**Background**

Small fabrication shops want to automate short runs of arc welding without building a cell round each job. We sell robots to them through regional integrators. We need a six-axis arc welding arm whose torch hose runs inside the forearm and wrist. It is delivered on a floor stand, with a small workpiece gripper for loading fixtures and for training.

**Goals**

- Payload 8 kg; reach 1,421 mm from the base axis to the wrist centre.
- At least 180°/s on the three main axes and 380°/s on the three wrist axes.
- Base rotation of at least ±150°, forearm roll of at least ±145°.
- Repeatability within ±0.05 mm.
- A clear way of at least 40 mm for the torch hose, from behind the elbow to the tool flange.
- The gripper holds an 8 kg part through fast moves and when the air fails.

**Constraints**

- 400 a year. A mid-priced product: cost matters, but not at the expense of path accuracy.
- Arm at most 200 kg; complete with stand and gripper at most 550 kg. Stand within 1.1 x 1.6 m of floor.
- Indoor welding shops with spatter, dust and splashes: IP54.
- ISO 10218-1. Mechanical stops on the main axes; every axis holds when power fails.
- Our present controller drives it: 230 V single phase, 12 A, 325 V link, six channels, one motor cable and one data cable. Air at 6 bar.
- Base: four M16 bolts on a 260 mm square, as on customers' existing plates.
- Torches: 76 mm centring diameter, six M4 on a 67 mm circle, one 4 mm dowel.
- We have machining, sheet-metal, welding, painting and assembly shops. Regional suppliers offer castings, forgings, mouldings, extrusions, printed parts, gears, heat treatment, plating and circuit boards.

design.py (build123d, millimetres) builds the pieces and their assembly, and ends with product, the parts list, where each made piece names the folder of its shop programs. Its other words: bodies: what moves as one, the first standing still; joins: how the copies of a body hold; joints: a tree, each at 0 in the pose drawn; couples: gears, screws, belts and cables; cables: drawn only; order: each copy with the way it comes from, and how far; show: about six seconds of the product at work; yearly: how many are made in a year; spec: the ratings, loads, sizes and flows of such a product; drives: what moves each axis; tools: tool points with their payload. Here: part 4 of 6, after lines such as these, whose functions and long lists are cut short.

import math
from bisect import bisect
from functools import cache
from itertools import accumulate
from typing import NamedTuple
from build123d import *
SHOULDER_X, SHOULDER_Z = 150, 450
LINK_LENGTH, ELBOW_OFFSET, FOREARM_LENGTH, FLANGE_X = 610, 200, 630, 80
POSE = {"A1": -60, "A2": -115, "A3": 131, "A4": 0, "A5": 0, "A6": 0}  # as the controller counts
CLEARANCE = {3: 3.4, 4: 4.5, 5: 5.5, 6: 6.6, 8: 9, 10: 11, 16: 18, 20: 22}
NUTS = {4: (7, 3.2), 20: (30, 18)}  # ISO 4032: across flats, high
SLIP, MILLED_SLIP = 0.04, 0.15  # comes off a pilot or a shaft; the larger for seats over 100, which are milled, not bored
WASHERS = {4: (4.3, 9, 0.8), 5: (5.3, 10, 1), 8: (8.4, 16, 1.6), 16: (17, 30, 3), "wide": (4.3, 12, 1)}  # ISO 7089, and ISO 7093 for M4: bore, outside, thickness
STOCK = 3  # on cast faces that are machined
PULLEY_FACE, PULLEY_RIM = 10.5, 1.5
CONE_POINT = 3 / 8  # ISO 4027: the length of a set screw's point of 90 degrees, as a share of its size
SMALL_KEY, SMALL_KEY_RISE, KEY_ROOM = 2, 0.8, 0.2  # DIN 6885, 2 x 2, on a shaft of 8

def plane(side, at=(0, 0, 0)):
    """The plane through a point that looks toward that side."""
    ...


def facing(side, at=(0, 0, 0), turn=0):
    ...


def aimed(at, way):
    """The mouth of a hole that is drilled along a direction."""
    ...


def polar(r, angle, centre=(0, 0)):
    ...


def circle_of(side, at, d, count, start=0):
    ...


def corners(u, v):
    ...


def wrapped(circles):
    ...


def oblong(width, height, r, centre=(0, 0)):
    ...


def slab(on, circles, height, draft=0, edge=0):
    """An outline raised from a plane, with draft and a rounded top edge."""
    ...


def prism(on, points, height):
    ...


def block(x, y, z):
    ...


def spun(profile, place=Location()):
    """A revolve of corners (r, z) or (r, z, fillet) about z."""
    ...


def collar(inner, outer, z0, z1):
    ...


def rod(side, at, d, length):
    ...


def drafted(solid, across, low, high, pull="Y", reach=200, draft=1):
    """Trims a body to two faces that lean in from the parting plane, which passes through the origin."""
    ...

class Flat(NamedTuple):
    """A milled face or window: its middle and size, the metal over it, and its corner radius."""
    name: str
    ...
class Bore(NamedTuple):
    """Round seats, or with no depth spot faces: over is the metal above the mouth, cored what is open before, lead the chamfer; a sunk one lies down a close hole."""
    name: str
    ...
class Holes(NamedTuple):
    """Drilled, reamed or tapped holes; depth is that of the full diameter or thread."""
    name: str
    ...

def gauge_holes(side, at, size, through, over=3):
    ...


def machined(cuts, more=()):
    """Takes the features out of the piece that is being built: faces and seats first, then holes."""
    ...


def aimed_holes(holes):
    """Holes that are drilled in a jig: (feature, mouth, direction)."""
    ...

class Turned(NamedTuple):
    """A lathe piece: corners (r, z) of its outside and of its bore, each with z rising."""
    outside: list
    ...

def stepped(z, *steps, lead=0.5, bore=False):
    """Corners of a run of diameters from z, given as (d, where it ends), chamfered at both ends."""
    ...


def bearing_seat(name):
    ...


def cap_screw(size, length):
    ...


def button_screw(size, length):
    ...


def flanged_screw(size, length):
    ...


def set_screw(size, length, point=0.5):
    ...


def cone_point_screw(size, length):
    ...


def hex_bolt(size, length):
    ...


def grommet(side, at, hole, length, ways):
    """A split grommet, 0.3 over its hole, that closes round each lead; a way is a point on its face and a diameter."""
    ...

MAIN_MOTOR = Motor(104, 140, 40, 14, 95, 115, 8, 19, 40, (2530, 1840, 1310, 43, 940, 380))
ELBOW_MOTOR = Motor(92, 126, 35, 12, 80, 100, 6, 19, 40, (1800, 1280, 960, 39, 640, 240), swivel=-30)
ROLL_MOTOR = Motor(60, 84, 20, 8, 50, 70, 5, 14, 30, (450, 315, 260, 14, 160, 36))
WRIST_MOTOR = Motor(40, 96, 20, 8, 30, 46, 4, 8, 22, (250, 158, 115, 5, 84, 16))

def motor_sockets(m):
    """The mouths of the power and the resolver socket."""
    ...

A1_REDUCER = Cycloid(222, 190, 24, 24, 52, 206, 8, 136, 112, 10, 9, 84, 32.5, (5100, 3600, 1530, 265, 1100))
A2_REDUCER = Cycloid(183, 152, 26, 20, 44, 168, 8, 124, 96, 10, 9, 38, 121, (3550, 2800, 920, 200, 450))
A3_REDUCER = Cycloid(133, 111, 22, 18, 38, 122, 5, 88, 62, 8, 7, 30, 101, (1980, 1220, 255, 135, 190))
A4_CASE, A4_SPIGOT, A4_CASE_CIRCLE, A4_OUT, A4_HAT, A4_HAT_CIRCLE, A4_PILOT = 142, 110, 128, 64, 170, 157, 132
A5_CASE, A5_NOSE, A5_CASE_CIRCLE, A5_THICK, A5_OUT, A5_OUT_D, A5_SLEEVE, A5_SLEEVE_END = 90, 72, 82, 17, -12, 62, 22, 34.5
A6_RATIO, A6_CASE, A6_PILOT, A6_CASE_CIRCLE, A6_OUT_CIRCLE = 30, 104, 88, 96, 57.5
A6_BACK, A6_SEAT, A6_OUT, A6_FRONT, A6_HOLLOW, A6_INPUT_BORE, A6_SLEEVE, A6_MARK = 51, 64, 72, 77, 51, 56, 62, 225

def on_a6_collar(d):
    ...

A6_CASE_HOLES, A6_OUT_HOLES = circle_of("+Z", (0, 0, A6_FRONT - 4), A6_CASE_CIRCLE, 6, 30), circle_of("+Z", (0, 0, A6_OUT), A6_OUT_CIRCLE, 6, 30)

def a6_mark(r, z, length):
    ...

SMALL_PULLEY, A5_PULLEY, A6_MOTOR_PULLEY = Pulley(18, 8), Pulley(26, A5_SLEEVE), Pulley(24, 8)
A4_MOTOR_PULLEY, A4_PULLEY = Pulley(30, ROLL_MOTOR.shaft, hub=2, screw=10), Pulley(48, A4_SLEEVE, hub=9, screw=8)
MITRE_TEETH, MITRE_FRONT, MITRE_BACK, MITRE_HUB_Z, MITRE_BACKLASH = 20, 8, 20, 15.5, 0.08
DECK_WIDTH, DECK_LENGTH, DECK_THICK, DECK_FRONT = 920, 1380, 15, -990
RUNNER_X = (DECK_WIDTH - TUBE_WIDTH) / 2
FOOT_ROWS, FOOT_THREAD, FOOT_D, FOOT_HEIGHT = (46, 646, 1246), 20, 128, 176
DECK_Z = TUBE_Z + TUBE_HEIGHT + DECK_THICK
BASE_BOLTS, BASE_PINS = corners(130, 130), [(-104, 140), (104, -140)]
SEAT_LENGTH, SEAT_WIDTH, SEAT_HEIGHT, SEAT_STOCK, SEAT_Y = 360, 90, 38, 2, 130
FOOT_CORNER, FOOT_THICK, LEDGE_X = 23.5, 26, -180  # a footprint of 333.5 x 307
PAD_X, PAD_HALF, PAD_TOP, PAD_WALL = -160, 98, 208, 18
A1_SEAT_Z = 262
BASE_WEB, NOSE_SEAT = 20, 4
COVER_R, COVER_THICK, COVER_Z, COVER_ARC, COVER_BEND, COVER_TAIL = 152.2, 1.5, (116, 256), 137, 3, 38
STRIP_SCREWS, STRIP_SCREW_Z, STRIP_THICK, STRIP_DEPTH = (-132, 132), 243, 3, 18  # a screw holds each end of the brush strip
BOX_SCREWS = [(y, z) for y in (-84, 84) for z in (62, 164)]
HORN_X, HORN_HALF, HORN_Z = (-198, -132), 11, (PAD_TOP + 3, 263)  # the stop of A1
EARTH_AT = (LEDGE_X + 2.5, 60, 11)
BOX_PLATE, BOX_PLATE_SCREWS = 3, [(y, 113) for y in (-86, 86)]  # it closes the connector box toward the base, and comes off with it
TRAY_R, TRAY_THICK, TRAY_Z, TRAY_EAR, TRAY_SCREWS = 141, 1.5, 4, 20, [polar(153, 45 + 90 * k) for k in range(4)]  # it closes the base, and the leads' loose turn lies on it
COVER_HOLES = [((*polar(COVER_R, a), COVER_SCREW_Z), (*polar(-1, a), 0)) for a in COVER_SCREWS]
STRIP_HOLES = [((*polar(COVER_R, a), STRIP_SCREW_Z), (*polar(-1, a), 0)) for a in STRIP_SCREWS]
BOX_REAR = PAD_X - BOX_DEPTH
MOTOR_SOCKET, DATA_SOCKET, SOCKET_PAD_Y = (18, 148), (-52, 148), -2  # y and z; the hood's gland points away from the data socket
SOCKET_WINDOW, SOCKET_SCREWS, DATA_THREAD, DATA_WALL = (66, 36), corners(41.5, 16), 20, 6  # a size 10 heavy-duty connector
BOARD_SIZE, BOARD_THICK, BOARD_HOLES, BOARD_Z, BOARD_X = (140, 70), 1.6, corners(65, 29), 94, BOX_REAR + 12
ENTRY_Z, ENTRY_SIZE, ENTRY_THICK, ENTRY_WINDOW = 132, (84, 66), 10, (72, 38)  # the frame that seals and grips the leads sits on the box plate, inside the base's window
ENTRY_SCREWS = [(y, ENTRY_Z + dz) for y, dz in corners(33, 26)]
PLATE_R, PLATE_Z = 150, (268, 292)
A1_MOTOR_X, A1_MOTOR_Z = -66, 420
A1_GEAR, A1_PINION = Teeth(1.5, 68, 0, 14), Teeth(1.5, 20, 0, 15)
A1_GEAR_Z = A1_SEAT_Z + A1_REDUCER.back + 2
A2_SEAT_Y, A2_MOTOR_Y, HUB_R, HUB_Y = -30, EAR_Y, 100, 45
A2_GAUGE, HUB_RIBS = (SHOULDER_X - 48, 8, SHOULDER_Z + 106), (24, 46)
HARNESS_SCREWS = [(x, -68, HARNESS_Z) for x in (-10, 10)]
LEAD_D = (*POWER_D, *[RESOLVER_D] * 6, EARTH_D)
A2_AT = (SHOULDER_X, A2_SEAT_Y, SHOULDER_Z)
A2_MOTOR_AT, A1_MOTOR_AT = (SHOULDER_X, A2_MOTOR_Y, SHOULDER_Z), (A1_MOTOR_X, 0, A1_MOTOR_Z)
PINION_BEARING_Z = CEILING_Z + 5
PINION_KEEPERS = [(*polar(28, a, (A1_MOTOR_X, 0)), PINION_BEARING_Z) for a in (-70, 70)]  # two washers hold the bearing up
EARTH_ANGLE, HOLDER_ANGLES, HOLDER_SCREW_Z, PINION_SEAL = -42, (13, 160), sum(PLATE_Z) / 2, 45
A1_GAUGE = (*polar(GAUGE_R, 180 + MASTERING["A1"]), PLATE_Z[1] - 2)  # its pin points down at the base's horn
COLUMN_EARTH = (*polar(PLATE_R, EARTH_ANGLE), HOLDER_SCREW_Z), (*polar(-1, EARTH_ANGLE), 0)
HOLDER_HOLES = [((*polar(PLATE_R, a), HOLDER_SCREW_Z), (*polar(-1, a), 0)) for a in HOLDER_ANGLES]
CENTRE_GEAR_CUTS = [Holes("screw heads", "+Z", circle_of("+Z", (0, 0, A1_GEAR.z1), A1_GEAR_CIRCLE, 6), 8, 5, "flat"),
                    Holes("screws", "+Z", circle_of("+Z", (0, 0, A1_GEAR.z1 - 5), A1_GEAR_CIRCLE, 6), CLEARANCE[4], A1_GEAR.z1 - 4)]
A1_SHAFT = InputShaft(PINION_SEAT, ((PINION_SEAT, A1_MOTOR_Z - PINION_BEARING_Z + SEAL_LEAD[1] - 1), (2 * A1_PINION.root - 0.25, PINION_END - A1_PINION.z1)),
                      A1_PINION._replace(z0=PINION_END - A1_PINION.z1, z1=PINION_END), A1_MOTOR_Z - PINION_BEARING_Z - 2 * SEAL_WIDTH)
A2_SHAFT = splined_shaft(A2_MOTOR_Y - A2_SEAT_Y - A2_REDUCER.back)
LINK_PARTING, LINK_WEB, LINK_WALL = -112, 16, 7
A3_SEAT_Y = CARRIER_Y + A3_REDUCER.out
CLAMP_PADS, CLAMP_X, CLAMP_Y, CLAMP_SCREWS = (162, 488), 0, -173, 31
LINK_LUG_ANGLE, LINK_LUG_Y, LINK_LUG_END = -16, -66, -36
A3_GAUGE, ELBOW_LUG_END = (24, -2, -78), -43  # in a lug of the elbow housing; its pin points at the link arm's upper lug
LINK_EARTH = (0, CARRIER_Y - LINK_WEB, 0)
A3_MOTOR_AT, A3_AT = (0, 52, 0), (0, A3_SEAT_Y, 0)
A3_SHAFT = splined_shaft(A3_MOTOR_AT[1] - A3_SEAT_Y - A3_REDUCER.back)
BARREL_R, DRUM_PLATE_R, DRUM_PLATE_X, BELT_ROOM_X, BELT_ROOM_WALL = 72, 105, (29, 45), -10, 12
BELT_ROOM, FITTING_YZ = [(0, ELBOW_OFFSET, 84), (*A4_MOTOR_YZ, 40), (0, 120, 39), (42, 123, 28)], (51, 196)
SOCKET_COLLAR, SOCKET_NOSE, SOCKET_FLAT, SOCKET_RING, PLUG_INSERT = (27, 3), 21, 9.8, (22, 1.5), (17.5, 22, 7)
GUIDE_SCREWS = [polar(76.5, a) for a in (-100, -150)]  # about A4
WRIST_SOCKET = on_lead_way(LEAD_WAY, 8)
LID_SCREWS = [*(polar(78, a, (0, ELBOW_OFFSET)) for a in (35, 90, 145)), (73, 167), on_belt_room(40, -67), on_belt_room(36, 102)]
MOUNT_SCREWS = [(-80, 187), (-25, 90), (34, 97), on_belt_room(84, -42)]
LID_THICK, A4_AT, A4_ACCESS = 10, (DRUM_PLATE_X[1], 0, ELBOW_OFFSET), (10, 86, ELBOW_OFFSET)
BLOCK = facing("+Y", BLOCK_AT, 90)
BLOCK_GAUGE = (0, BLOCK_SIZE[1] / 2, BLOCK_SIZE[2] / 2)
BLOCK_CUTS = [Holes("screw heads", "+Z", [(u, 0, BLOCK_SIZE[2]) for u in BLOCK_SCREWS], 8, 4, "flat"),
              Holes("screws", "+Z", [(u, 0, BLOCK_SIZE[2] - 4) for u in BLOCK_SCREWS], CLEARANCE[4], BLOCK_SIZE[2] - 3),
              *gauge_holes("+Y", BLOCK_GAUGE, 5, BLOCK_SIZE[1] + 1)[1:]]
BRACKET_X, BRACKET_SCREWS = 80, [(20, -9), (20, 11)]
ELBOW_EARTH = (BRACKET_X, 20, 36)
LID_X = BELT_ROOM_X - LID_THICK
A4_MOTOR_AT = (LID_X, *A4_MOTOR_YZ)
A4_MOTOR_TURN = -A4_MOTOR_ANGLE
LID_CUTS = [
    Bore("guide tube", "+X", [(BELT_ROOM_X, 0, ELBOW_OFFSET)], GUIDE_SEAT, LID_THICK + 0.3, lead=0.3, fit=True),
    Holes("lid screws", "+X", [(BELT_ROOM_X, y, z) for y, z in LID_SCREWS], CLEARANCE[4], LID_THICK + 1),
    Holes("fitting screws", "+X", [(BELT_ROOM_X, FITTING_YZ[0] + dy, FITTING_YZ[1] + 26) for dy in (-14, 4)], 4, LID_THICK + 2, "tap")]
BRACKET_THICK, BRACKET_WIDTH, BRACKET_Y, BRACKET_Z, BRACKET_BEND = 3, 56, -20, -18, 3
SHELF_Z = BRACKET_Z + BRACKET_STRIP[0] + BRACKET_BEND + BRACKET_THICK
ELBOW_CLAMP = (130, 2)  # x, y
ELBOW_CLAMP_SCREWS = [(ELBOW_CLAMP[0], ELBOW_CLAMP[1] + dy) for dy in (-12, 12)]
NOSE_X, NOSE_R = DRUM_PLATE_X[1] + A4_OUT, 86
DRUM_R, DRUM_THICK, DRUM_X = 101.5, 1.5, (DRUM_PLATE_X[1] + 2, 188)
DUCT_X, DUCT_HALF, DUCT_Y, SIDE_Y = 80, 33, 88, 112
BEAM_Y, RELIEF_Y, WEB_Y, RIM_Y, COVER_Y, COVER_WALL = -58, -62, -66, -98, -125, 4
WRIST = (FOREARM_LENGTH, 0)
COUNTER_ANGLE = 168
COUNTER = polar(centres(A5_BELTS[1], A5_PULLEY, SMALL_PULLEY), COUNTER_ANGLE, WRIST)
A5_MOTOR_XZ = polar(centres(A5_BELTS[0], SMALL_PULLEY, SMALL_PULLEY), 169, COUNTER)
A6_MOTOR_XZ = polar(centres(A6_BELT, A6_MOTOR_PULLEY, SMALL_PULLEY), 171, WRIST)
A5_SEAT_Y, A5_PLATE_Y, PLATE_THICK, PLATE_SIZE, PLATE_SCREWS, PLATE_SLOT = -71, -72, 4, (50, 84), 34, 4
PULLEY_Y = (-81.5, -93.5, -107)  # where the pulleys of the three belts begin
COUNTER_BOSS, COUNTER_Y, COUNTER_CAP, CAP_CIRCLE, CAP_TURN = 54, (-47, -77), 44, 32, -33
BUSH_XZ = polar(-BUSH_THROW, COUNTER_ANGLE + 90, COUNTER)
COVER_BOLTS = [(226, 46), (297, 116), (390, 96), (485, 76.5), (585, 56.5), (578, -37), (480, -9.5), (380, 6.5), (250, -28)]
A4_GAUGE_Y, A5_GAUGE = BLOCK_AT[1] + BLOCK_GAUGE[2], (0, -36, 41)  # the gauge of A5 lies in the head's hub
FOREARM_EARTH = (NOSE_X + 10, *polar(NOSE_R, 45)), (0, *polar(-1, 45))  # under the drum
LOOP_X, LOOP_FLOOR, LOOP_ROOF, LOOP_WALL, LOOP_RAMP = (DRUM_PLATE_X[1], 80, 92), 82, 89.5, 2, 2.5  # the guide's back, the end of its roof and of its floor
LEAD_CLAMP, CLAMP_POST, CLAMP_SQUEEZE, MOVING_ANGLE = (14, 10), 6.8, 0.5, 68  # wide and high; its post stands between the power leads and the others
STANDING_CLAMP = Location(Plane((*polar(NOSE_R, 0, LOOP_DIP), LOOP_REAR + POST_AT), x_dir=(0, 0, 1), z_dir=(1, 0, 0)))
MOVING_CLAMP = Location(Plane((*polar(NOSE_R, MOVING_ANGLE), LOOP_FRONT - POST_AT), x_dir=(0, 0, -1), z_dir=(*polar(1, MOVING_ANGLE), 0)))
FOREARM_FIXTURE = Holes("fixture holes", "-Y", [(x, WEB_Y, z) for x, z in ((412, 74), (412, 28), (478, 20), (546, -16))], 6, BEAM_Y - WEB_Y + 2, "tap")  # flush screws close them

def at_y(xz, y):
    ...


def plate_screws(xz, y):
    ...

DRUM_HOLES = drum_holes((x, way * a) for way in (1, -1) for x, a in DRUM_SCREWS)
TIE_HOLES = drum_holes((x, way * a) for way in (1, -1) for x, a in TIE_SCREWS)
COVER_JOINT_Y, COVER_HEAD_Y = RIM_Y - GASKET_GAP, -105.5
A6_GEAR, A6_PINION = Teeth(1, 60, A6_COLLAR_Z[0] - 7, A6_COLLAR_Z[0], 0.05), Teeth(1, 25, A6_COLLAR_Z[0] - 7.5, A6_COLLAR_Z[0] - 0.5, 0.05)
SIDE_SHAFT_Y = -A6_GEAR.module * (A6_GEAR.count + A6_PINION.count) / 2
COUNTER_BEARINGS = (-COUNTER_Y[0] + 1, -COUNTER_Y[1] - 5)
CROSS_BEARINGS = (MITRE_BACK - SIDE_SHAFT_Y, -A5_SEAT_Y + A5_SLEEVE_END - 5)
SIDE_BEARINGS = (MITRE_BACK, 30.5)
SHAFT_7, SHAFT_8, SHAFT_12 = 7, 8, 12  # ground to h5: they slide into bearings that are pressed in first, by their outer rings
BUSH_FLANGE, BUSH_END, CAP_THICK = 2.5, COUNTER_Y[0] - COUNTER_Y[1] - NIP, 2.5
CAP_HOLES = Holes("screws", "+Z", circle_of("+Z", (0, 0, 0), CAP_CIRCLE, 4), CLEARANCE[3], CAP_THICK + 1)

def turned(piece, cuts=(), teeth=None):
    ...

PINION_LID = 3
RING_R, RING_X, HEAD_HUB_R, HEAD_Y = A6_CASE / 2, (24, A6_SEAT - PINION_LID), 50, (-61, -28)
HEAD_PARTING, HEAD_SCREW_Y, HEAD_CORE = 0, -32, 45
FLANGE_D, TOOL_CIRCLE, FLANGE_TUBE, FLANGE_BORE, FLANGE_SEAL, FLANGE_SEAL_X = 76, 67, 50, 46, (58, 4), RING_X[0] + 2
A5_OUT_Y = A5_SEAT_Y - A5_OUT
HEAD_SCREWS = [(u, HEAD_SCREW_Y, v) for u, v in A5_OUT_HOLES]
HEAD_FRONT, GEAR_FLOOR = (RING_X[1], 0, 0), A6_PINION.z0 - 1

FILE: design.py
HEAD_CUTS = [
    Bore("front face", "+X", [HEAD_FRONT], 130, 0, 6, cored=HEAD_CORE),
    Bore("passage", "+X", [HEAD_FRONT], FLANGE_TUBE + 2, RING_X[1] - RING_X[0] + 2, cored=HEAD_CORE),
    Bore("gear room", "+X", [HEAD_FRONT], 2 * A6_GEAR.tip + 3, RING_X[1] - GEAR_FLOOR, cored=FLANGE_TUBE + 2),
    Holes("pinion", "+X", [(RING_X[1], SIDE_SHAFT_Y, 0)], 2 * A6_PINION.tip + 1.5, RING_X[1] - GEAR_FLOOR, "flat"),
    Bore("reducer pilot", "+X", [HEAD_FRONT], A6_PILOT, RING_X[1] - A6_GEAR.z1, cored=2 * A6_GEAR.tip + 3, lead=0.4, fit=True),
    Bore("flange seal", "+X", [(GEAR_FLOOR, 0, 0)], FLANGE_SEAL[0], GEAR_FLOOR - FLANGE_SEAL_X, cored=FLANGE_TUBE + 2, lead=0.6, fit=True, sunk=True),
    Holes("reducer screws", "+X", circle_of("+X", HEAD_FRONT, A6_CASE_CIRCLE, 6, 30), 3, 9.5, "tap"),
    Flat("hub face", "-Y", (6, HEAD_Y[0], 0), (140, 124), 6),
    Bore("reducer pilot", "-Y", [(0, HEAD_Y[0], 0)], A5_OUT_D, A5_OUT_Y - HEAD_Y[0], lead=0.4, fit=True),
    Holes("mitre gear", "-Y", [(0, A5_OUT_Y, 0)], 24, 14, "flat"),
    Holes("way to the mitre gear's screw", "-Y", [(MITRE_HUB_Z, A5_OUT_Y, 0)], 4.5, 7),
    Holes("hub screws", "-Y", [(u, A5_OUT_Y, v) for u, _, v in HEAD_SCREWS], CLEARANCE[4], HEAD_SCREW_Y - A5_OUT_Y + 1),
    Holes("screw heads", "+Y", [(u, HEAD_Y[1], v) for u, _, v in HEAD_SCREWS], 8, HEAD_Y[1] - HEAD_SCREW_Y, "flat", 2),
    *gauge_holes("+Y", A5_GAUGE, 5, A5_GAUGE[1] - HEAD_Y[0] + 1, HEAD_Y[1] - A5_GAUGE[1] + 2),
    Holes("side shaft", "-X", [(-HEAD_HUB_R, SIDE_SHAFT_Y, 0)], 18, HEAD_HUB_R + GEAR_FLOOR + 1, "flat"),
    Bore("way in for the bearings", "-X", [(-HEAD_HUB_R, SIDE_SHAFT_Y, 0)], 23, HEAD_HUB_R + SIDE_BEARINGS[0] - 1, 0.5, cored=18, fit=True),
    Bore("side shaft bearings", "-X", [(SIDE_BEARINGS[0] - 1, SIDE_SHAFT_Y, 0)], bearing_seat("6801"), SIDE_BEARINGS[1] + 6 - SIDE_BEARINGS[0], cored=18, lead=0.6, fit=True, sunk=True)]
GEAR_SPIGOT, GEAR_SHAFT_END = A6_INPUT_BORE - 0.02, A6_GEAR.z1 + 12  # it slides into the wave generator by hand, and three cone points in its dimples carry the torque
GEAR_DIMPLE, GEAR_DIMPLES = Holes("dimples", "+Z", [(0, 0, 0)], 1.5, 3, countersink=3), on_a6_collar(GEAR_SPIGOT)
GEAR_SHAFT = Turned(stepped(A6_GEAR.z0, (2 * A6_GEAR.tip, A6_GEAR.z1), (GEAR_SPIGOT, GEAR_SHAFT_END), lead=0.4), stepped(A6_GEAR.z0, (FLANGE_TUBE + 1.5, GEAR_SHAFT_END), lead=0.3, bore=True))
TOOL_SCREWS, TOOL_PIN = [polar(TOOL_CIRCLE / 2, 60 * k) for k in range(6)], polar(TOOL_CIRCLE / 2, 105)
TOOL_FLANGE = Turned([(FLANGE_TUBE / 2 - 1, RING_X[0]), *stepped(RING_X[0] + 2, (FLANGE_TUBE, A6_OUT - 6), (A6_HOLLOW - SLIP, A6_OUT), (FLANGE_D, FLANGE_X))[1:]],
                     stepped(RING_X[0], (FLANGE_BORE, FLANGE_X), lead=0.3, bore=True))  # its tube keeps the hose off the reducer's fast input, and runs in the gear room's seal
FLANGE_HEAD_X = FLANGE_X - 3.5
FLANGE_CUTS = [Holes("screw heads", "+Z", [(u, v, FLANGE_X) for u, v, _ in A6_OUT_HOLES], 6, FLANGE_X - FLANGE_HEAD_X, "flat"),
               Holes("screws", "+Z", [(u, v, FLANGE_HEAD_X) for u, v, _ in A6_OUT_HOLES], CLEARANCE[3], FLANGE_HEAD_X - A6_OUT + 0.5),
               Holes("tool screws", "+Z", [(u, v, FLANGE_X) for u, v in TOOL_SCREWS], 4, FLANGE_X - A6_OUT + 1.5, "tap"),
               Holes("tool dowel", "+Z", [(*TOOL_PIN, FLANGE_X)], 4, FLANGE_X - A6_OUT + 1, "ream"),
               a6_mark(FLANGE_D / 2 - 2, FLANGE_X, 4)]


@cache
def head_outside():
    hub = slab(plane("-Y", (0, HEAD_Y[1] + 5, 0)), [(0, 0, HEAD_HUB_R), (RING_X[1] - 8, -12, 12), (RING_X[1] - 8, 12, 12)], 50)
    ring = spun([(0, 10), (RING_R - 14, 10), (RING_R - 14, RING_X[0] - 6), (RING_R, RING_X[0] + 2, 5), (RING_R, 80), (0, 80)], facing("+X"))
    with BuildPart() as p:
        add(drafted(drafted(hub, "Y", HEAD_Y[0] - STOCK - 0.5, HEAD_Y[1] + 0.5, "Z"), "X", -2 * HEAD_HUB_R, RING_X[1] + STOCK + 0.5, "Z"))
        add(drafted(ring, "X", RING_X[0], RING_X[1] + STOCK + 0.5, "Z"))
    return p.part


def head_room():
    return drafted(rod("+X", (0, 0, 0), HEAD_CORE, 110), "X", 4, 90, "Z")


def make_wrist_head():
    with BuildPart() as p:
        add(head_outside() - head_room())
        machined(HEAD_CUTS)
    return p.part


def make_gear_shaft():
    with BuildPart() as p:
        add(turned(GEAR_SHAFT, teeth=A6_GEAR))
        machined([], aimed_holes((GEAR_DIMPLE, *hole) for hole in GEAR_DIMPLES))
    return p.part


def make_tool_flange():
    return turned(TOOL_FLANGE, FLANGE_CUTS)


@cache
def pinion_lid_face():
    """It lies in sealant under the reducer's flange, and its lobe closes the pinion's way in"""
    with BuildSketch() as s:
        add(Face(wrapped([(0, 0, RING_R), (SIDE_SHAFT_Y - 4.5, 0, 13)])))
        Circle(A6_PILOT / 2 + 0.2, mode=Mode.SUBTRACT)
        with Locations(*(at[:2] for at in A6_CASE_HOLES)):
            Circle(CLEARANCE[3] / 2, mode=Mode.SUBTRACT)
    return s.sketch


def make_pinion_lid():
    with BuildPart() as p:
        extrude(pinion_lid_face(), PINION_LID, dir=(0, 0, 1))
    return p.part


# ---------------------------------------------------------------- gripper, in the head's frame at A6 = 0
GRIPPER_AT, GRIPPER_TILT = (115, 0, -24), 45
GRIPPER = Pos(GRIPPER_AT) * Rot(0, 90 + GRIPPER_TILT, 0)
ADAPTER_HALF, ADAPTER_FACE, ADAPTER_HEAD_X, GRIPPER_SCREWS = 27, 24, FLANGE_X + 5, corners(14, 7)
LIMITER = (6.5, 9.5, 1)  # steel sleeves, pressed in, take the preload of the adapter's screws: sleeve, flange, its thickness
LIMITER_LENGTH = ADAPTER_HEAD_X - FLANGE_X - 0.3  # shorter than the wall by more than the print strays, so that the flanges clamp the adapter
ADAPTER_RIM = 2
ADAPTER_CUTS = [  # sized after printing
    Bore("pilot", "-X", [(FLANGE_X - ADAPTER_RIM, 0, 0)], FLANGE_D + SLIP, ADAPTER_RIM, cored=FLANGE_D - 1, lead=0.4, fit=True),
    Holes("limiters", "-X", [(FLANGE_X, u, v) for u, v in TOOL_SCREWS], LIMITER[0] - 0.1, ADAPTER_HEAD_X - FLANGE_X + 1),
    Holes("dowel", "-X", [(FLANGE_X, *TOOL_PIN)], 4, 5, "ream")]
AIR_WAYS = [(-9, 9), (9, 9)]
GRIPPER_BODY, GRIPPER_GUIDE, JAW, JAW_Y, JAW_STROKE = (38, 48, 26), (42, 68, 48), (16, 22, 54), 15, 4  # across, along the stroke, to z
FINGER, FINGER_NOTCH, FINGER_SCREWS, FINGER_PAD = (26, 22, 34), (10, 3, 19), ((-4.5, 3), (4.5, 3)), 2
FINGER_HOLES = [(u, v - FINGER_PAD / 2) for u, v in FINGER_SCREWS]
FINGER_CUTS = [Flat("notch for the work", "-Y", (0, FINGER_NOTCH[1] - FINGER[1] / 2, FINGER[2] - FINGER_NOTCH[2] + 15), (FINGER_NOTCH[0], 30), FINGER_NOTCH[1] + 0.2, 4),
               Holes("screw heads", "+Z", [(u, v, FINGER[2]) for u, v in FINGER_HOLES], 6, 20, "flat"),
               Holes("screws", "+Z", [(u, v, FINGER[2] - 20) for u, v in FINGER_HOLES], CLEARANCE[3], FINGER[2] - 19)]


def make_gripper_adapter():
    x, _, z = GRIPPER_AT
    nose, heel = polar(ADAPTER_FACE, GRIPPER_TILT, (x, z)), polar(-ADAPTER_FACE, GRIPPER_TILT, (x, z))
    with BuildPart() as p:
        with BuildSketch(plane("-Y", (0, ADAPTER_HALF, 0))):
            Polygon((FLANGE_X, heel[1]), heel, nose, (nose[0] - 6, 14), (FLANGE_X + 3, 46), (FLANGE_X, 46), align=None)
        extrude(amount=2 * ADAPTER_HALF)
        fillet([e for e in p.edges() if e.bounding_box().size.Y < 0.01 and e.bounding_box().max.X > FLANGE_X + 5], 2)
        add(spun([(0, FLANGE_X - ADAPTER_RIM), (RING_R, FLANGE_X - ADAPTER_RIM), (RING_R, FLANGE_X + 3), (RING_R - 8, FLANGE_X + 8), (18, FLANGE_X + 26), (0, FLANGE_X + 26)], facing("+X")))
        add(spun([(0, FLANGE_X), (20, FLANGE_X), (20, FLANGE_X + 8), (6, FLANGE_X + 22), (0, FLANGE_X + 22)], facing("+X")), mode=Mode.SUBTRACT)
        add(GRIPPER * block((-40, 40), (-40, 40), (0, 30)), mode=Mode.SUBTRACT)
        add([GRIPPER * Rot(0, 0, a) * block((GRIPPER_BODY[0] / 2 + 0.2, ADAPTER_FACE - 1.5), (-11, 11), (-1, 2)) for a in (0, 180)])  # two ribs clock the gripper
        add([rod("+X", (ADAPTER_HEAD_X, u, v), LIMITER[1] + 0.5, 60) for u, v in TOOL_SCREWS], mode=Mode.SUBTRACT)
        machined(ADAPTER_CUTS)
        add([GRIPPER * rod("-Z", (u, v, 0), 5, 10) for u, v in GRIPPER_SCREWS], mode=Mode.SUBTRACT)
        add([rod("+X", (FLANGE_X, *yz), 7, 60) for yz in AIR_WAYS], mode=Mode.SUBTRACT)
    return p.part


@cache
def compression_limiter():
    (sleeve, flange, thick), bore = LIMITER, CLEARANCE[4]
    with BuildPart() as p:
        add([collar(bore, sleeve, -LIMITER_LENGTH, 0), collar(bore, flange, 0, thick)])
    return p.part


def gripper_body():
    with BuildPart() as p:
        add(slab(Plane.XY, oblong(*GRIPPER_BODY[:2], 3), GRIPPER_BODY[2]))
        add(slab(Plane.XY.offset(GRIPPER_BODY[2]), oblong(*GRIPPER_GUIDE[:2], 2), GRIPPER_GUIDE[2] - GRIPPER_BODY[2], edge=1))
        for way in (-1, 1):
            ends = sorted((way * (JAW_Y - JAW[1] / 2 - 2.9), way * (JAW_Y + JAW[1] / 2 + JAW_STROKE)))
            add([block((-JAW[0] / 2 - 0.05, JAW[0] / 2 + 0.05), ends, (34, 50)), block((-JAW[0] / 2 - 1.05, JAW[0] / 2 + 1.05), ends, (34, 42.1))], mode=Mode.SUBTRACT)
            face = sorted((way * (GRIPPER_GUIDE[1] / 2 - 2), way * GRIPPER_GUIDE[1] / 2))  # the jaw's guide shows in the end face
            add([block((-JAW[0] / 2, JAW[0] / 2), face, (31, 50)), block((-JAW[0] / 2 - 3, JAW[0] / 2 + 3), face, (31, 42))], mode=Mode.SUBTRACT)
            add(block((-22, -GRIPPER_BODY[0] / 2 + 1.5), (way * 6 - 1.5, way * 6 + 1.5), (0, GRIPPER_BODY[2])), mode=Mode.SUBTRACT)
            add(spun([(0, 0), (4, 0), (4, 8, 1), (0, 8)], facing("-X", (-GRIPPER_BODY[0] / 2, way * 16, 8))))
        for u, v in GRIPPER_SCREWS:
            add([rod("+Z", (u, v, 0), CLEARANCE[4], 50), rod("+Z", (u, v, 24), 7.4, 50)], mode=Mode.SUBTRACT)
    return p.part


@cache
def gripper_jaw():
    with BuildPart() as p:
        add([block((-JAW[0] / 2, JAW[0] / 2), (-JAW[1] / 2, JAW[1] / 2), (34.05, JAW[2])), block((-JAW[0] / 2 - 1, JAW[0] / 2 + 1), (-JAW[1] / 2, JAW[1] / 2), (34.05, 42.05))])
        add([rod("-Z", (u, v, JAW[2]), 3, 9) for u, v in FINGER_SCREWS], mode=Mode.SUBTRACT)
    return p.part


@cache
def make_finger():
    with BuildPart() as p:
        Box(*FINGER, align=(Align.CENTER, Align.CENTER, Align.MIN))
        machined(FINGER_CUTS)
    return p.part


@cache
def finger_pad_face():
    with BuildSketch() as s:
        Rectangle(FINGER[0], FINGER[2], align=(Align.CENTER, Align.MIN))
        with Locations((0, FINGER[2] - FINGER_NOTCH[2])):
            RectangleRounded(FINGER_NOTCH[0], 30, 4, align=(Align.CENTER, Align.MIN), mode=Mode.SUBTRACT)
    return s.sketch


@cache
def make_finger_pad():
    with BuildPart() as p:
        extrude(finger_pad_face(), FINGER_PAD, dir=(0, 0, 1))
    return p.part


# ---------------------------------------------------------------- corrugated conduits and their holders
CONDUIT, CONDUIT_WALL, CORRUGATION, HOLDER = 40, 1, (7, 2.4), (47, 22)
CONDUIT_BORE = CONDUIT - 2 * (CORRUGATION[1] + CONDUIT_WALL)
FOOT_CONDUIT_R, FOOT_CONDUIT_Z, FOOT_CONDUIT_ENDS = 141, 318, (166, 7)
CONDUIT_X, CONDUIT_Z, CONDUIT_BEND = LID_X - 24, SHELF_Z + 30, 40
ELBOW_CONDUIT = [(ELBOW_CLAMP[0], -16, CONDUIT_Z), (ELBOW_CLAMP[0], 66, CONDUIT_Z), (2, 104, 104), (CONDUIT_X - 4, 76, 118), (CONDUIT_X, FITTING_YZ[0], 156), (CONDUIT_X, FITTING_YZ[0], 185)]
BRANCH_LENGTH, BRANCH_GAP = 70, 52
CLIP_SCREW, CABLE_TIE = (FOOT_CONDUIT_R + 16, 0, FOOT_CONDUIT_Z + HOLDER[0] / 2), (4.8, 1.3)  # the screw that closes a rim holder; the tie on the branch: wide, thick
CLAMP_RISE, HOLDER_RISE, TRUNK = 31, 26, 36
PORT_AT, PORT_D, PORT_WAYS = (CONDUIT_X - 4, FITTING_YZ[0] - 23.5, FITTING_YZ[1] - 2), 20, {3: -4, 9: 4}  # the leads of A4 leave the fitting's side here
PINCH_X, PINCH_Z, PINCH_HALF, PINCH_SLIT = CONDUIT_X - 28, ELBOW_CONDUIT[-1][2] - 9, 8, 2


def corrugated(path, across, start=0, end=None):
    """A ribbed hose along a stretch of a curve; across is a direction that the curve never takes."""
    length = (end or path.length) - start
    count = 2 * round(length / CORRUGATION[0])

    def hoop(k, d):
        f = min((start + length * k / count) / path.length, 1)
        way = path.tangent_at(f)
        return Wire.make_circle(d / 2 - CORRUGATION[1] * (k % 2), Plane(path.position_at(f), x_dir=way.cross(Vector(across)), z_dir=way))

    inner = CONDUIT - 2 * CONDUIT_WALL
    skin = [f for d in (CONDUIT, inner) for f in Solid.make_loft([hoop(k, d) for k in range(count + 1)], ruled=True).faces() if f.geom_type != GeomType.PLANE]
    with BuildPart() as p:
        add(Solid(Shell([*skin, *(Face(hoop(k, CONDUIT), [hoop(k, inner)]) for k in (0, count))])).fix(), clean=False)
    return p.part


def on_foot_conduit(angle):
    return (*polar(FOOT_CONDUIT_R, angle), FOOT_CONDUIT_Z)


def column_conduit():
    first, last = FOOT_CONDUIT_ENDS
    return corrugated(Edge.make_three_point_arc(*(on_foot_conduit(a) for a in (first, 90, last))), (0, 0, 1))


@cache
def rim_holder():
    sweep = math.degrees(HOLDER[1] / FOOT_CONDUIT_R)
    with BuildPart() as p:
        with BuildSketch(Plane.XZ.rotated((0, 0, -sweep / 2))):
            with Locations((FOOT_CONDUIT_R, FOOT_CONDUIT_Z)):
                Circle(HOLDER[0] / 2)
                Circle(CONDUIT / 2, mode=Mode.SUBTRACT)
        revolve(axis=Axis.Z, revolution_arc=sweep)
        add(prism(plane("-Y", (0, 9, 0)), [(PLATE_R, PLATE_Z[0] + 2), (PLATE_R + 5, PLATE_Z[0] + 2), (PLATE_R + 5, FOOT_CONDUIT_Z - 16), (PLATE_R, FOOT_CONDUIT_Z - 19.5)], 18))
        add(rod("-X", CLIP_SCREW, 10, 24) - rod("+Y", (FOOT_CONDUIT_R, -10, FOOT_CONDUIT_Z), CONDUIT + 1, 20))
        add([rod("+X", (PLATE_R, 0, HOLDER_SCREW_Z), CLEARANCE[6], 5), rod("-X", CLIP_SCREW, 4, 13)], mode=Mode.SUBTRACT)
    return p.part


def rounded_run(corners, radius):
    points = [Vector(at) for at in corners]
    at, edges = points[0], []
    for before, corner, after in zip(points, points[1:], points[2:]):
        arrive, leave = (corner - before).normalized(), (after - corner).normalized()
        reach = radius * math.tan(math.radians(arrive.get_angle(leave) / 2))
        edges += [Edge.make_line(at, corner - arrive * reach), Edge.make_tangent_arc(corner - arrive * reach, arrive, corner + leave * reach)]
        at = corner + leave * reach
    return [*edges, Edge.make_line(at, points[-1])]


ELBOW_RUN = rounded_run(ELBOW_CONDUIT, CONDUIT_BEND)
BRANCH_AT = ELBOW_RUN[0].length + ELBOW_RUN[1].length + ELBOW_RUN[2].length / 2
BRANCH = Location(Plane(ELBOW_RUN[2] @ 0.5, x_dir=(ELBOW_RUN[2] % 0).cross(Vector(0, 0.6, 1)), z_dir=ELBOW_RUN[2] % 0))


def front_conduit():
    return corrugated(Wire(ELBOW_RUN), (1, 0.3, 1), end=BRANCH_AT - BRANCH_GAP / 2)


def rear_conduit():
    return corrugated(Wire(ELBOW_RUN), (1, 0.3, 1), start=BRANCH_AT + BRANCH_GAP / 2)


def conduit_branch():
    with BuildPart() as p:
        add(Turned(stepped(-BRANCH_LENGTH / 2, (HOLDER[0] - 2, BRANCH_LENGTH / 2), lead=1), stepped(-BRANCH_LENGTH / 2, (CONDUIT, BRANCH_LENGTH / 2), bore=True)).revolved())
        add(slab(plane("+X"), oblong(28, BRANCH_GAP - 2, 10), 30), mode=Mode.SUBTRACT)
    return p.part


def cable_tie():
    (wide, thick), r, z = CABLE_TIE, HOLDER[0] / 2 - 1, (BRANCH_LENGTH + BRANCH_GAP) / -4
    with BuildPart() as p:
        add([collar(2 * r, 2 * (r + thick), z - wide / 2, z + wide / 2), slab(plane("+Y", (0, r + 0.5, z)), oblong(7, 7.5, 1), 5)])
    return p.part


def shelf_holder():
    (x, y), z = ELBOW_CLAMP, ELBOW_CONDUIT[0][2]
    with BuildPart() as p:
        add([rod("+Y", (x, y - HOLDER[1] / 2, z), HOLDER[0], HOLDER[1]), slab(Plane.XY.offset(SHELF_Z), oblong(24, 38, 3, ELBOW_CLAMP), 12)])
        add([rod("+Y", (x, y - 30, z), CONDUIT, 60), *(rod("+Z", (u, v, SHELF_Z), 6, 8.5) for u, v in ELBOW_CLAMP_SCREWS)], mode=Mode.SUBTRACT)
    return p.part


def conduit_fitting():
    (y, z), (x, _, mouth) = FITTING_YZ, ELBOW_CONDUIT[-1]
    with BuildPart() as p:
        add([slab(plane("-X", (LID_X, y, z)), oblong(47, 40, 12, (0, -4)), 47.5, edge=11), slab(plane("-X", (LID_X, y - 5, z + 18)), oblong(30, 28, 5), 5), rod("-Z", (x, y, mouth + 4), 46, 20)])
        add(block((PINCH_X - 5, x - 15), (y - PINCH_HALF, y + PINCH_HALF), (mouth - 16, mouth - 2)))
        add([block((PINCH_X - 6, x), (y - PINCH_SLIT / 2, y + PINCH_SLIT / 2), (mouth - 20, mouth + 1)), block((PINCH_X - 6, x), (y - 30, y + 30), (mouth - 1, mouth + 1)),
             rod("+Y", (PINCH_X, y, PINCH_Z), CLEARANCE[4], PINCH_HALF), rod("-Y", (PINCH_X, y, PINCH_Z), 4, PINCH_HALF)], mode=Mode.SUBTRACT)
        add([rod("-X", (LID_X, *WRIST_SOCKET), PLUG_INSERT[1], 30), rod("-Z", (x, y, z + 6), CONDUIT_BORE + 1, 22), rod("-Z", (x, y, mouth), CONDUIT, 30), rod("+Y", PORT_AT, PORT_D, 22),
             slab(plane("-X", (LID_X - PLUG_INSERT[2], y + 3, z)), oblong(36, 22, 7), 24),
             *(rod("-X", at, CLEARANCE[4], 5) for at in FITTING_SCREWS)], mode=Mode.SUBTRACT)
    return p.part


def port_grommet():
    x, y, z = PORT_AT
    return grommet("-Y", PORT_AT, PORT_D, 6, [((x + dx, y, z), LEAD_D[k]) for k, dx in PORT_WAYS.items()])

def trunk_holder():
    with BuildPart() as p:
        add([spun([(0, -10), (4, -10), (4, 0), (9, 0), (9, 6), (0, 6)]), rod("+Y", (0, -HOLDER[1] / 2, HOLDER_RISE), TRUNK + 8, HOLDER[1])])
        add(rod("+Y", (0, -20, HOLDER_RISE), TRUNK + 1, 40), mode=Mode.SUBTRACT)
    return p.part


@cache
def conduit_clamp():
    with BuildPart() as p:
        add(slab(Plane.XY, oblong(2 * CLAMP_SCREWS + 14, 26, 6), 6))
        add(slab(plane("+Y", (0, -13, 0)), [(0, -CLAMP_RISE, 25), (10, -8, 2.9), (-10, -8, 2.9)], 26))
        add([rod("+Y", (0, -20, CLAMP_RISE), TRUNK + 1, 40), *(rod("+Z", (x, 0, 0), CLEARANCE[6], 6) for x in (-CLAMP_SCREWS, CLAMP_SCREWS))], mode=Mode.SUBTRACT)
    return p.part


# ---------------------------------------------------------------- where the links stand
BASE = Pos(0, 0, DECK_Z + SEAT_HEIGHT) * Rot(0, 0, 180)
COLUMN = BASE * Rot(0, 0, -POSE["A1"])
LINK = COLUMN * Pos(SHOULDER_X, 0, SHOULDER_Z) * Rot(0, POSE["A2"] + 90, 0)
ELBOW = LINK * Pos(0, 0, LINK_LENGTH) * Rot(0, POSE["A3"] - 90, 0)
FOREARM = ELBOW * Pos(0, 0, ELBOW_OFFSET) * Rot(-POSE["A4"], 0, 0)
HEAD = FOREARM * Pos(FOREARM_LENGTH, 0, 0) * Rot(0, POSE["A5"], 0)
FLANGE = HEAD * Rot(-POSE["A6"], 0, 0)
OVER = Rot(180, 0, 0)

A1_CASE, A1_CARRIER = COLUMN * facing("-Z", (0, 0, A1_SEAT_Z)), BASE * facing("-Z", (0, 0, A1_SEAT_Z))
A2_CASE, A2_CARRIER = COLUMN * facing("-Y", A2_AT), LINK * facing("-Y", (0, A2_SEAT_Y, 0))
A3_CASE, A3_CARRIER = ELBOW * facing("-Y", A3_AT), LINK * facing("-Y", (0, A3_SEAT_Y, LINK_LENGTH))
A4_REDUCER, A5_REDUCER = ELBOW * facing("+X", A4_AT), FOREARM * facing("-Y", at_y(WRIST, A5_SEAT_Y))
A1_MOTOR, A2_MOTOR, A3_MOTOR = COLUMN * facing("+Z", A1_MOTOR_AT, 90), COLUMN * facing("+Y", A2_MOTOR_AT, 180), ELBOW * facing("+Y", A3_MOTOR_AT)
A1_ROTOR = COLUMN * facing("+Z", A1_MOTOR_AT, 180 / A1_PINION.count)
A4_MOTOR = ELBOW * facing("-X", A4_MOTOR_AT, A4_MOTOR_TURN)
A5_MOTOR, A6_MOTOR = FOREARM * facing("+Y", at_y(A5_MOTOR_XZ, A5_PLATE_Y)), FOREARM * facing("+Y", at_y(A6_MOTOR_XZ, RIM_Y))
A4_BELT_X = -5
A4_WHEELS = ELBOW * facing("-X", (A4_BELT_X + A4_PULLEY.length, 0, ELBOW_OFFSET), 180), A4_MOTOR * Pos(0, 0, LID_X - A4_BELT_X + A4_MOTOR_PULLEY.hub) * OVER
SIDE_AXIS, A6_REDUCER, A6_AXIS = HEAD * facing("+X", (0, SIDE_SHAFT_Y, 0), 180), HEAD * facing("+X"), FLANGE * facing("+X")
CROSS_AXIS, A5_INPUT = HEAD * facing("-Y", turn=180 / MITRE_TEETH), HEAD * facing("-Y", turn=160)
COUNTER_AXIS = FOREARM * facing("-Y", at_y(COUNTER, 0), COUNTER_ANGLE)
MITRES = CROSS_AXIS * Pos(0, 0, -SIDE_SHAFT_Y), SIDE_AXIS
SMALL_WHEELS = [FOREARM * facing("-Y", at_y(A5_MOTOR_XZ, PULLEY_Y[0])), COUNTER_AXIS * Pos(0, 0, SMALL_PULLEY.length - PULLEY_Y[0]) * OVER, COUNTER_AXIS * Pos(0, 0, -PULLEY_Y[1]),
                CROSS_AXIS * Pos(0, 0, SMALL_PULLEY.length - PULLEY_Y[2]) * OVER]
A5_WHEEL, A6_MOTOR_WHEEL = A5_INPUT * Pos(0, 0, A5_PULLEY.length - PULLEY_Y[1]) * OVER, FOREARM * facing("-Y", at_y(A6_MOTOR_XZ, PULLEY_Y[2]))
BELT_PLANES = [FOREARM * facing("-Y", (0, y - PULLEY_RIM, 0)) for y in PULLEY_Y]
END_BEARING, SMALL_BEARINGS = COUNTER_AXIS * Pos(0, 0, COUNTER_BEARINGS[0]), [COUNTER_AXIS * Pos(0, 0, COUNTER_BEARINGS[1]), CROSS_AXIS * Pos(0, 0, CROSS_BEARINGS[1])]
LARGE_BEARINGS = [CROSS_AXIS * Pos(0, 0, CROSS_BEARINGS[0]), *(SIDE_AXIS * Pos(0, 0, z) for z in SIDE_BEARINGS)]
PINION_BEARING = COLUMN * Pos(A1_MOTOR_X, 0, PINION_BEARING_Z)
FEET = [Pos(x, DECK_FRONT + y, 0) for x in (-RUNNER_X, RUNNER_X) for y in FOOT_ROWS]
NUT_HEIGHT = NUTS[FOOT_THREAD][1]  # a weld nut under the runner, and a lock nut drawn up against it
JAWS = [FLANGE * GRIPPER * Rot(0, 0, a) * Pos(0, JAW_Y, 0) for a in (0, 180)]
FINGERS = [jaw * Pos(0, FINGER_PAD / 2, JAW[2]) for jaw in JAWS]
BOARD = BASE * facing("+X", (BOARD_X, 0, BOARD_Z))
X30, X31 = BASE * facing("-X", (BOX_REAR, *MOTOR_SOCKET)), BASE * facing("-X", (BOX_REAR, *DATA_SOCKET))
X40, ROUND_A4 = ELBOW * facing("-X", (BELT_ROOM_X, *WRIST_SOCKET)), ELBOW * facing("+X", (0, 0, ELBOW_OFFSET))
LEAD_CLAMPS = ROUND_A4 * STANDING_CLAMP, FOREARM * facing("+X") * MOVING_CLAMP
GUIDE_INSERTS = [*(ROUND_A4 * facing("-Z", (*at, LOOP_X[0])) for at in GUIDE_SCREWS), LEAD_CLAMPS[0]]
PLUGS = [place * mouth for place, m in ((A1_MOTOR, MAIN_MOTOR), (A2_MOTOR, MAIN_MOTOR), (A3_MOTOR, ELBOW_MOTOR)) for mouth in motor_sockets(m)]
SMALL_PLUGS = [place * mouth for place, m in ((A4_MOTOR, ROLL_MOTOR), (A5_MOTOR, WRIST_MOTOR), (A6_MOTOR, WRIST_MOTOR)) for mouth in motor_sockets(m)]
EARTHS = [COLUMN * aimed(*COLUMN_EARTH), LINK * facing("-Y", LINK_EARTH), ELBOW * facing("+X", ELBOW_EARTH), FOREARM * aimed(*FOREARM_EARTH)]
# Each gauge stands on one link and finds a notch in the next; A6 is set by the marks on its reducer and its flange.
GAUGES = {  # thread, reach of the pin, place
    "A1": (8, A1_GAUGE[2] - HORN_Z[1] - 1, COLUMN * facing("+Z", A1_GAUGE)), "A2": (8, A2_GAUGE[1] - LINK_LUG_END - 1, COLUMN * facing("+Y", A2_GAUGE)),
    "A3": (5, A3_GAUGE[1] - ELBOW_LUG_END - 1, ELBOW * facing("+Y", A3_GAUGE)), "A4": (5, DUCT_X - DRUM_PLATE_X[0] - 1, ELBOW * BLOCK * facing("+Y", BLOCK_GAUGE)),
    "A5": (5, A5_GAUGE[1] - RELIEF_Y - 1, HEAD * facing("+Y", A5_GAUGE))}
FITTING_SCREWS = [(LID_X, y, z) for _, y, z in LID_CUTS[-1].at]
CLAMPS = [LINK * facing("-Y", (CLAMP_X, CLAMP_Y, z)) for z in CLAMP_PADS]
BUSH_PLACE = FOREARM * facing("-Y", at_y(BUSH_XZ, COUNTER_Y[0]), CAP_TURN)
COUNTER_LID = BUSH_PLACE * Pos(0, 0, -BUSH_FLANGE)


def seated(frame, side, points, rise=0):
    return [frame * facing(side, at) * Pos(0, 0, rise) for at in points]


def radial(frame, holes, rise=0):
    return [frame * aimed(at, way) * Pos(0, 0, rise) for at, way in holes]


def case_screws(c, case):
    return seated(case, "+Z", c.case_holes("+Z", (0, 0, c.thick)))


def carrier_screws(c, carrier, web):
    return seated(carrier, "+Z", c.out_holes("+Z", (0, 0, c.out + web)))


def motor_screws(m, motor, rise=0):
    return seated(motor, "+Z", m.screws("+Z", (0, 0, m.flange)), rise)


def plate_side_screws(m, motor):
    return seated(motor, "-Z", m.screws("+Z", (0, 0, -PLATE_THICK)))


SCREW_KINDS = {"ISO4762": cap_screw, "ISO7380": button_screw, "ISO7380-2": flanged_screw, "ISO4026": set_screw, "ISO4027": cone_point_screw, "ISO4017": hex_bolt}
# All screws are class 10.9, or 45H if set screws, and go in with medium-strength threadlocker.
SCREWS = {  # standard, thread, length, places
    "Hold-down bolt": ("ISO4017", 16, 55, seated(BASE, "+Z", [(x, y, FOOT_THICK + 1) for x, y in BASE_BOLTS])),
    "Earth bolt": ("ISO4017", 8, 12, seated(BASE, "-X", [EARTH_AT], WASHERS[8][2])),
    "Cable cover screw": ("ISO7380", 6, 8, radial(BASE, COVER_HOLES, COVER_THICK)),
    "Strip screw": ("ISO7380", 4, 10, radial(BASE, STRIP_HOLES, COVER_THICK + STRIP_THICK)),
    "Box screw": ("ISO4762", 6, 45, seated(BASE, "-X", [(BOX_REAR + 20, y, z) for y, z in BOX_SCREWS])),
    "Entry screw": ("ISO4762", 4, 14, seated(BASE, "+X", [(PAD_X + ENTRY_THICK, y, z) for y, z in ENTRY_SCREWS])),
    "Box plate screw": ("ISO4762", 4, 12, seated(BASE, "+X", [(PAD_X, y, z) for y, z in BOX_PLATE_SCREWS])),
    "Tray screw": ("ISO7380", 4, 8, seated(BASE, "-Z", [(x, y, TRAY_Z) for x, y in TRAY_SCREWS], TRAY_THICK)),
    "Earth screw": ("ISO4762", 5, 10, [place * Pos(0, 0, WASHERS[5][2]) for place in EARTHS]),
    "Board screw": ("ISO4762", 3, 8, seated(BOARD, "+Z", [(u, v, BOARD_THICK) for u, v in BOARD_HOLES])),
    "Socket screw": ("ISO4762", 4, 12, seated(X30, "+Z", [(u, v, 4) for u, v in SOCKET_SCREWS])),
    "A1 carrier screw": ("ISO4762", 10, 35, carrier_screws(A1_REDUCER, A1_CARRIER, BASE_WEB)),
    "A1 case screw": ("ISO4762", 8, 35, case_screws(A1_REDUCER, A1_CASE)),
    "Centre gear screw": ("ISO4762", 4, 16, seated(COLUMN * Pos(0, 0, A1_GEAR_Z), "+Z", CENTRE_GEAR_CUTS[1].at)),
    "Keeper screw": ("ISO7380", 4, 6, seated(COLUMN, "-Z", PINION_KEEPERS, WASHERS["wide"][2])),
    "A1 motor screw": ("ISO4762", 8, 30, motor_screws(MAIN_MOTOR, A1_MOTOR)),
    "A2 case screw": ("ISO4762", 8, 35, case_screws(A2_REDUCER, A2_CASE)),
    "A2 carrier screw": ("ISO4762", 10, 30, carrier_screws(A2_REDUCER, A2_CARRIER, LINK_WEB)),
    "A2 motor screw": ("ISO4762", 8, 30, motor_screws(MAIN_MOTOR, A2_MOTOR)),
    "Holder screw": ("ISO4762", 6, 16, radial(COLUMN, HOLDER_HOLES, 5)),
    "Clip screw": ("ISO7380", 4, 12, [COLUMN * Rot(0, 0, angle) * facing("+X", CLIP_SCREW) for angle in HOLDER_ANGLES]),
    "Harness screw": ("ISO4762", 6, 25, seated(COLUMN, "-Y", HARNESS_SCREWS)),
    "Clamp screw": ("ISO4762", 6, 16, [clamp * Pos(x, 0, 6) for clamp in CLAMPS for x in (-CLAMP_SCREWS, CLAMP_SCREWS)]),
    "A3 case screw": ("ISO4762", 5, 30, case_screws(A3_REDUCER, A3_CASE)),
    "A3 carrier screw": ("ISO4762", 8, 30, carrier_screws(A3_REDUCER, A3_CARRIER, LINK_WEB)),
    "A3 motor screw": ("ISO4762", 6, 25, motor_screws(ELBOW_MOTOR, A3_MOTOR)),
    "Shaft set screw": ("ISO4026", 5, 5, [rotor * OVER * shaft.screw_place for rotor, shaft in ((A1_ROTOR, A1_SHAFT), (A2_MOTOR, A2_SHAFT), (A3_MOTOR, A3_SHAFT))]),
    "Bracket screw": ("ISO4762", 6, 12, seated(ELBOW, "+X", [(BRACKET_X + BRACKET_THICK, y, z) for y, z in BRACKET_SCREWS])),
    "Shelf screw": ("ISO4762", 6, 10, seated(ELBOW, "-Z", [(x, y, SHELF_Z - BRACKET_THICK) for x, y in ELBOW_CLAMP_SCREWS])),
    "Fitting screw": ("ISO4762", 4, 14, seated(ELBOW, "-X", FITTING_SCREWS, 5)),
    "Pinch screw": ("ISO4762", 4, 16, seated(ELBOW, "+Y", [(PINCH_X, FITTING_YZ[0] + PINCH_HALF, PINCH_Z)])),
    "Lid screw": ("ISO4762", 4, 18, seated(ELBOW, "-X", [(LID_X, y, z) for y, z in LID_SCREWS])),
    "Mount screw": ("ISO4762", 4, 18, seated(ELBOW, "-X", [(LID_X, y, z) for y, z in MOUNT_SCREWS])),
    "Block screw": ("ISO4762", 4, 18, seated(ELBOW * BLOCK, "+Z", BLOCK_CUTS[1].at)),
    "Access screw": ("ISO4762", 8, 12, seated(ELBOW, "+Y", [A4_ACCESS])),
    "A4 motor screw": ("ISO4762", 4, 16, motor_screws(ROLL_MOTOR, A4_MOTOR, WASHERS[4][2])),  # a size under the motor's holes, so that it slides to tension the belt
    "A4 case screw": ("ISO4762", 5, 25, seated(ELBOW, "-X", circle_of("+X", (DRUM_PLATE_X[0], 0, ELBOW_OFFSET), A4_CASE_CIRCLE, 8, 22.5))),
    "Guide screw": ("ISO4762", 4, 25, seated(ROUND_A4, "-Z", [(*at, DRUM_PLATE_X[0]) for at in GUIDE_SCREWS])),
    "Lead clamp screw": ("ISO7380", 4, 16, [place * Pos(0, 0, LEAD_CLAMP[1]) for place in LEAD_CLAMPS]),
    "A4 output screw": ("ISO4762", 5, 20, seated(FOREARM, "-X", circle_of("+X", (NOSE_X - 10, 0, 0), A4_HAT_CIRCLE, 8, 22.5))),
    "A4 pulley screw": ("ISO4026", 4, A4_PULLEY.screw, [A4_WHEELS[0] * A4_PULLEY.screw_place]),
    "A4 motor pulley screw": ("ISO4026", 4, A4_MOTOR_PULLEY.screw, [A4_WHEELS[1] * A4_MOTOR_PULLEY.screw_place]),
    "Blanking screw": ("ISO4026", 6, BEAM_Y - WEB_Y, seated(FOREARM, "-Y", FOREARM_FIXTURE.at)),
    "Drum screw": ("ISO7380", 4, 8, radial(FOREARM, DRUM_HOLES, DRUM_THICK)),
    "Tie screw": ("ISO7380", 4, 8, radial(FOREARM, TIE_HOLES, DRUM_THICK)),
    "A5 motor screw": ("ISO4762", 4, 10, plate_side_screws(WRIST_MOTOR, A5_MOTOR)),
    "A6 motor screw": ("ISO4762", 4, 10, plate_side_screws(WRIST_MOTOR, A6_MOTOR)),
    "Plate screw": ("ISO4762", 5, 12, seated(FOREARM, "-Y", plate_screws(A5_MOTOR_XZ, A5_PLATE_Y) + plate_screws(A6_MOTOR_XZ, RIM_Y), PLATE_THICK)),
    "Pulley screw": ("ISO4026", 4, SMALL_PULLEY.screw, [*(wheel * SMALL_PULLEY.screw_place for wheel in SMALL_WHEELS), A6_MOTOR_WHEEL * A6_MOTOR_PULLEY.screw_place, A5_WHEEL * A5_PULLEY.screw_place]),
    "Cap screw": ("ISO4762", 3, 12, seated(COUNTER_LID, "-Z", CAP_HOLES.at, CAP_THICK)),
    "A5 case screw": ("ISO4762", 4, 25, seated(A5_REDUCER, "+Z", circle_of("+Z", (0, 0, A5_THICK), A5_CASE_CIRCLE, 8, 22.5))),
    "Belt cover screw": ("ISO4762", 4, 14, seated(FOREARM, "-Y", [at_y(xz, COVER_HEAD_Y) for xz in COVER_BOLTS])),
    "Head screw": ("ISO4762", 4, 35, seated(HEAD, "+Y", HEAD_SCREWS)),
    "End screw": ("ISO7380-2", 4, 6, seated(MITRES[0], "-Z", [(0, 0, MITRE_FRONT)])),
    "Mitre screw": ("ISO4026", 4, 4, seated(MITRES[1], "+X", [(SHAFT_8 / 2 + SMALL_KEY_RISE, 0, MITRE_HUB_Z)], 4)),
    "Collar screw": ("ISO4027", 3, 6, radial(A6_REDUCER, GEAR_DIMPLES, 6 - 3 * CONE_POINT)),
    "A6 case screw": ("ISO4762", 3, 20, seated(A6_REDUCER, "+Z", A6_CASE_HOLES)),
    "Flange screw": ("ISO4762", 3, 10, seated(A6_AXIS, "+Z", FLANGE_CUTS[1].at)),
    "Adapter screw": ("ISO4762", 4, 12, seated(A6_AXIS, "+Z", [(u, v, ADAPTER_HEAD_X) for u, v in TOOL_SCREWS], LIMITER[2])),
    "Gripper screw": ("ISO4762", 4, 30, seated(FLANGE * GRIPPER, "+Z", [(u, v, 24) for u, v in GRIPPER_SCREWS])),
    "Finger screw": ("ISO4762", 3, 20, [jaw * Pos(u, v, JAW[2] + FINGER[2] - 20) for jaw in JAWS for u, v in FINGER_SCREWS]),
}


def screws(name):
    kind, size, length, places = SCREWS[name]
    return [place * SCREW_KINDS[kind](size, length) for place in places]


def carrier_dowel(c, carrier):
    return carrier * Pos(c.dowel_hole("+Z", (0, 0, c.out - 10))[0])
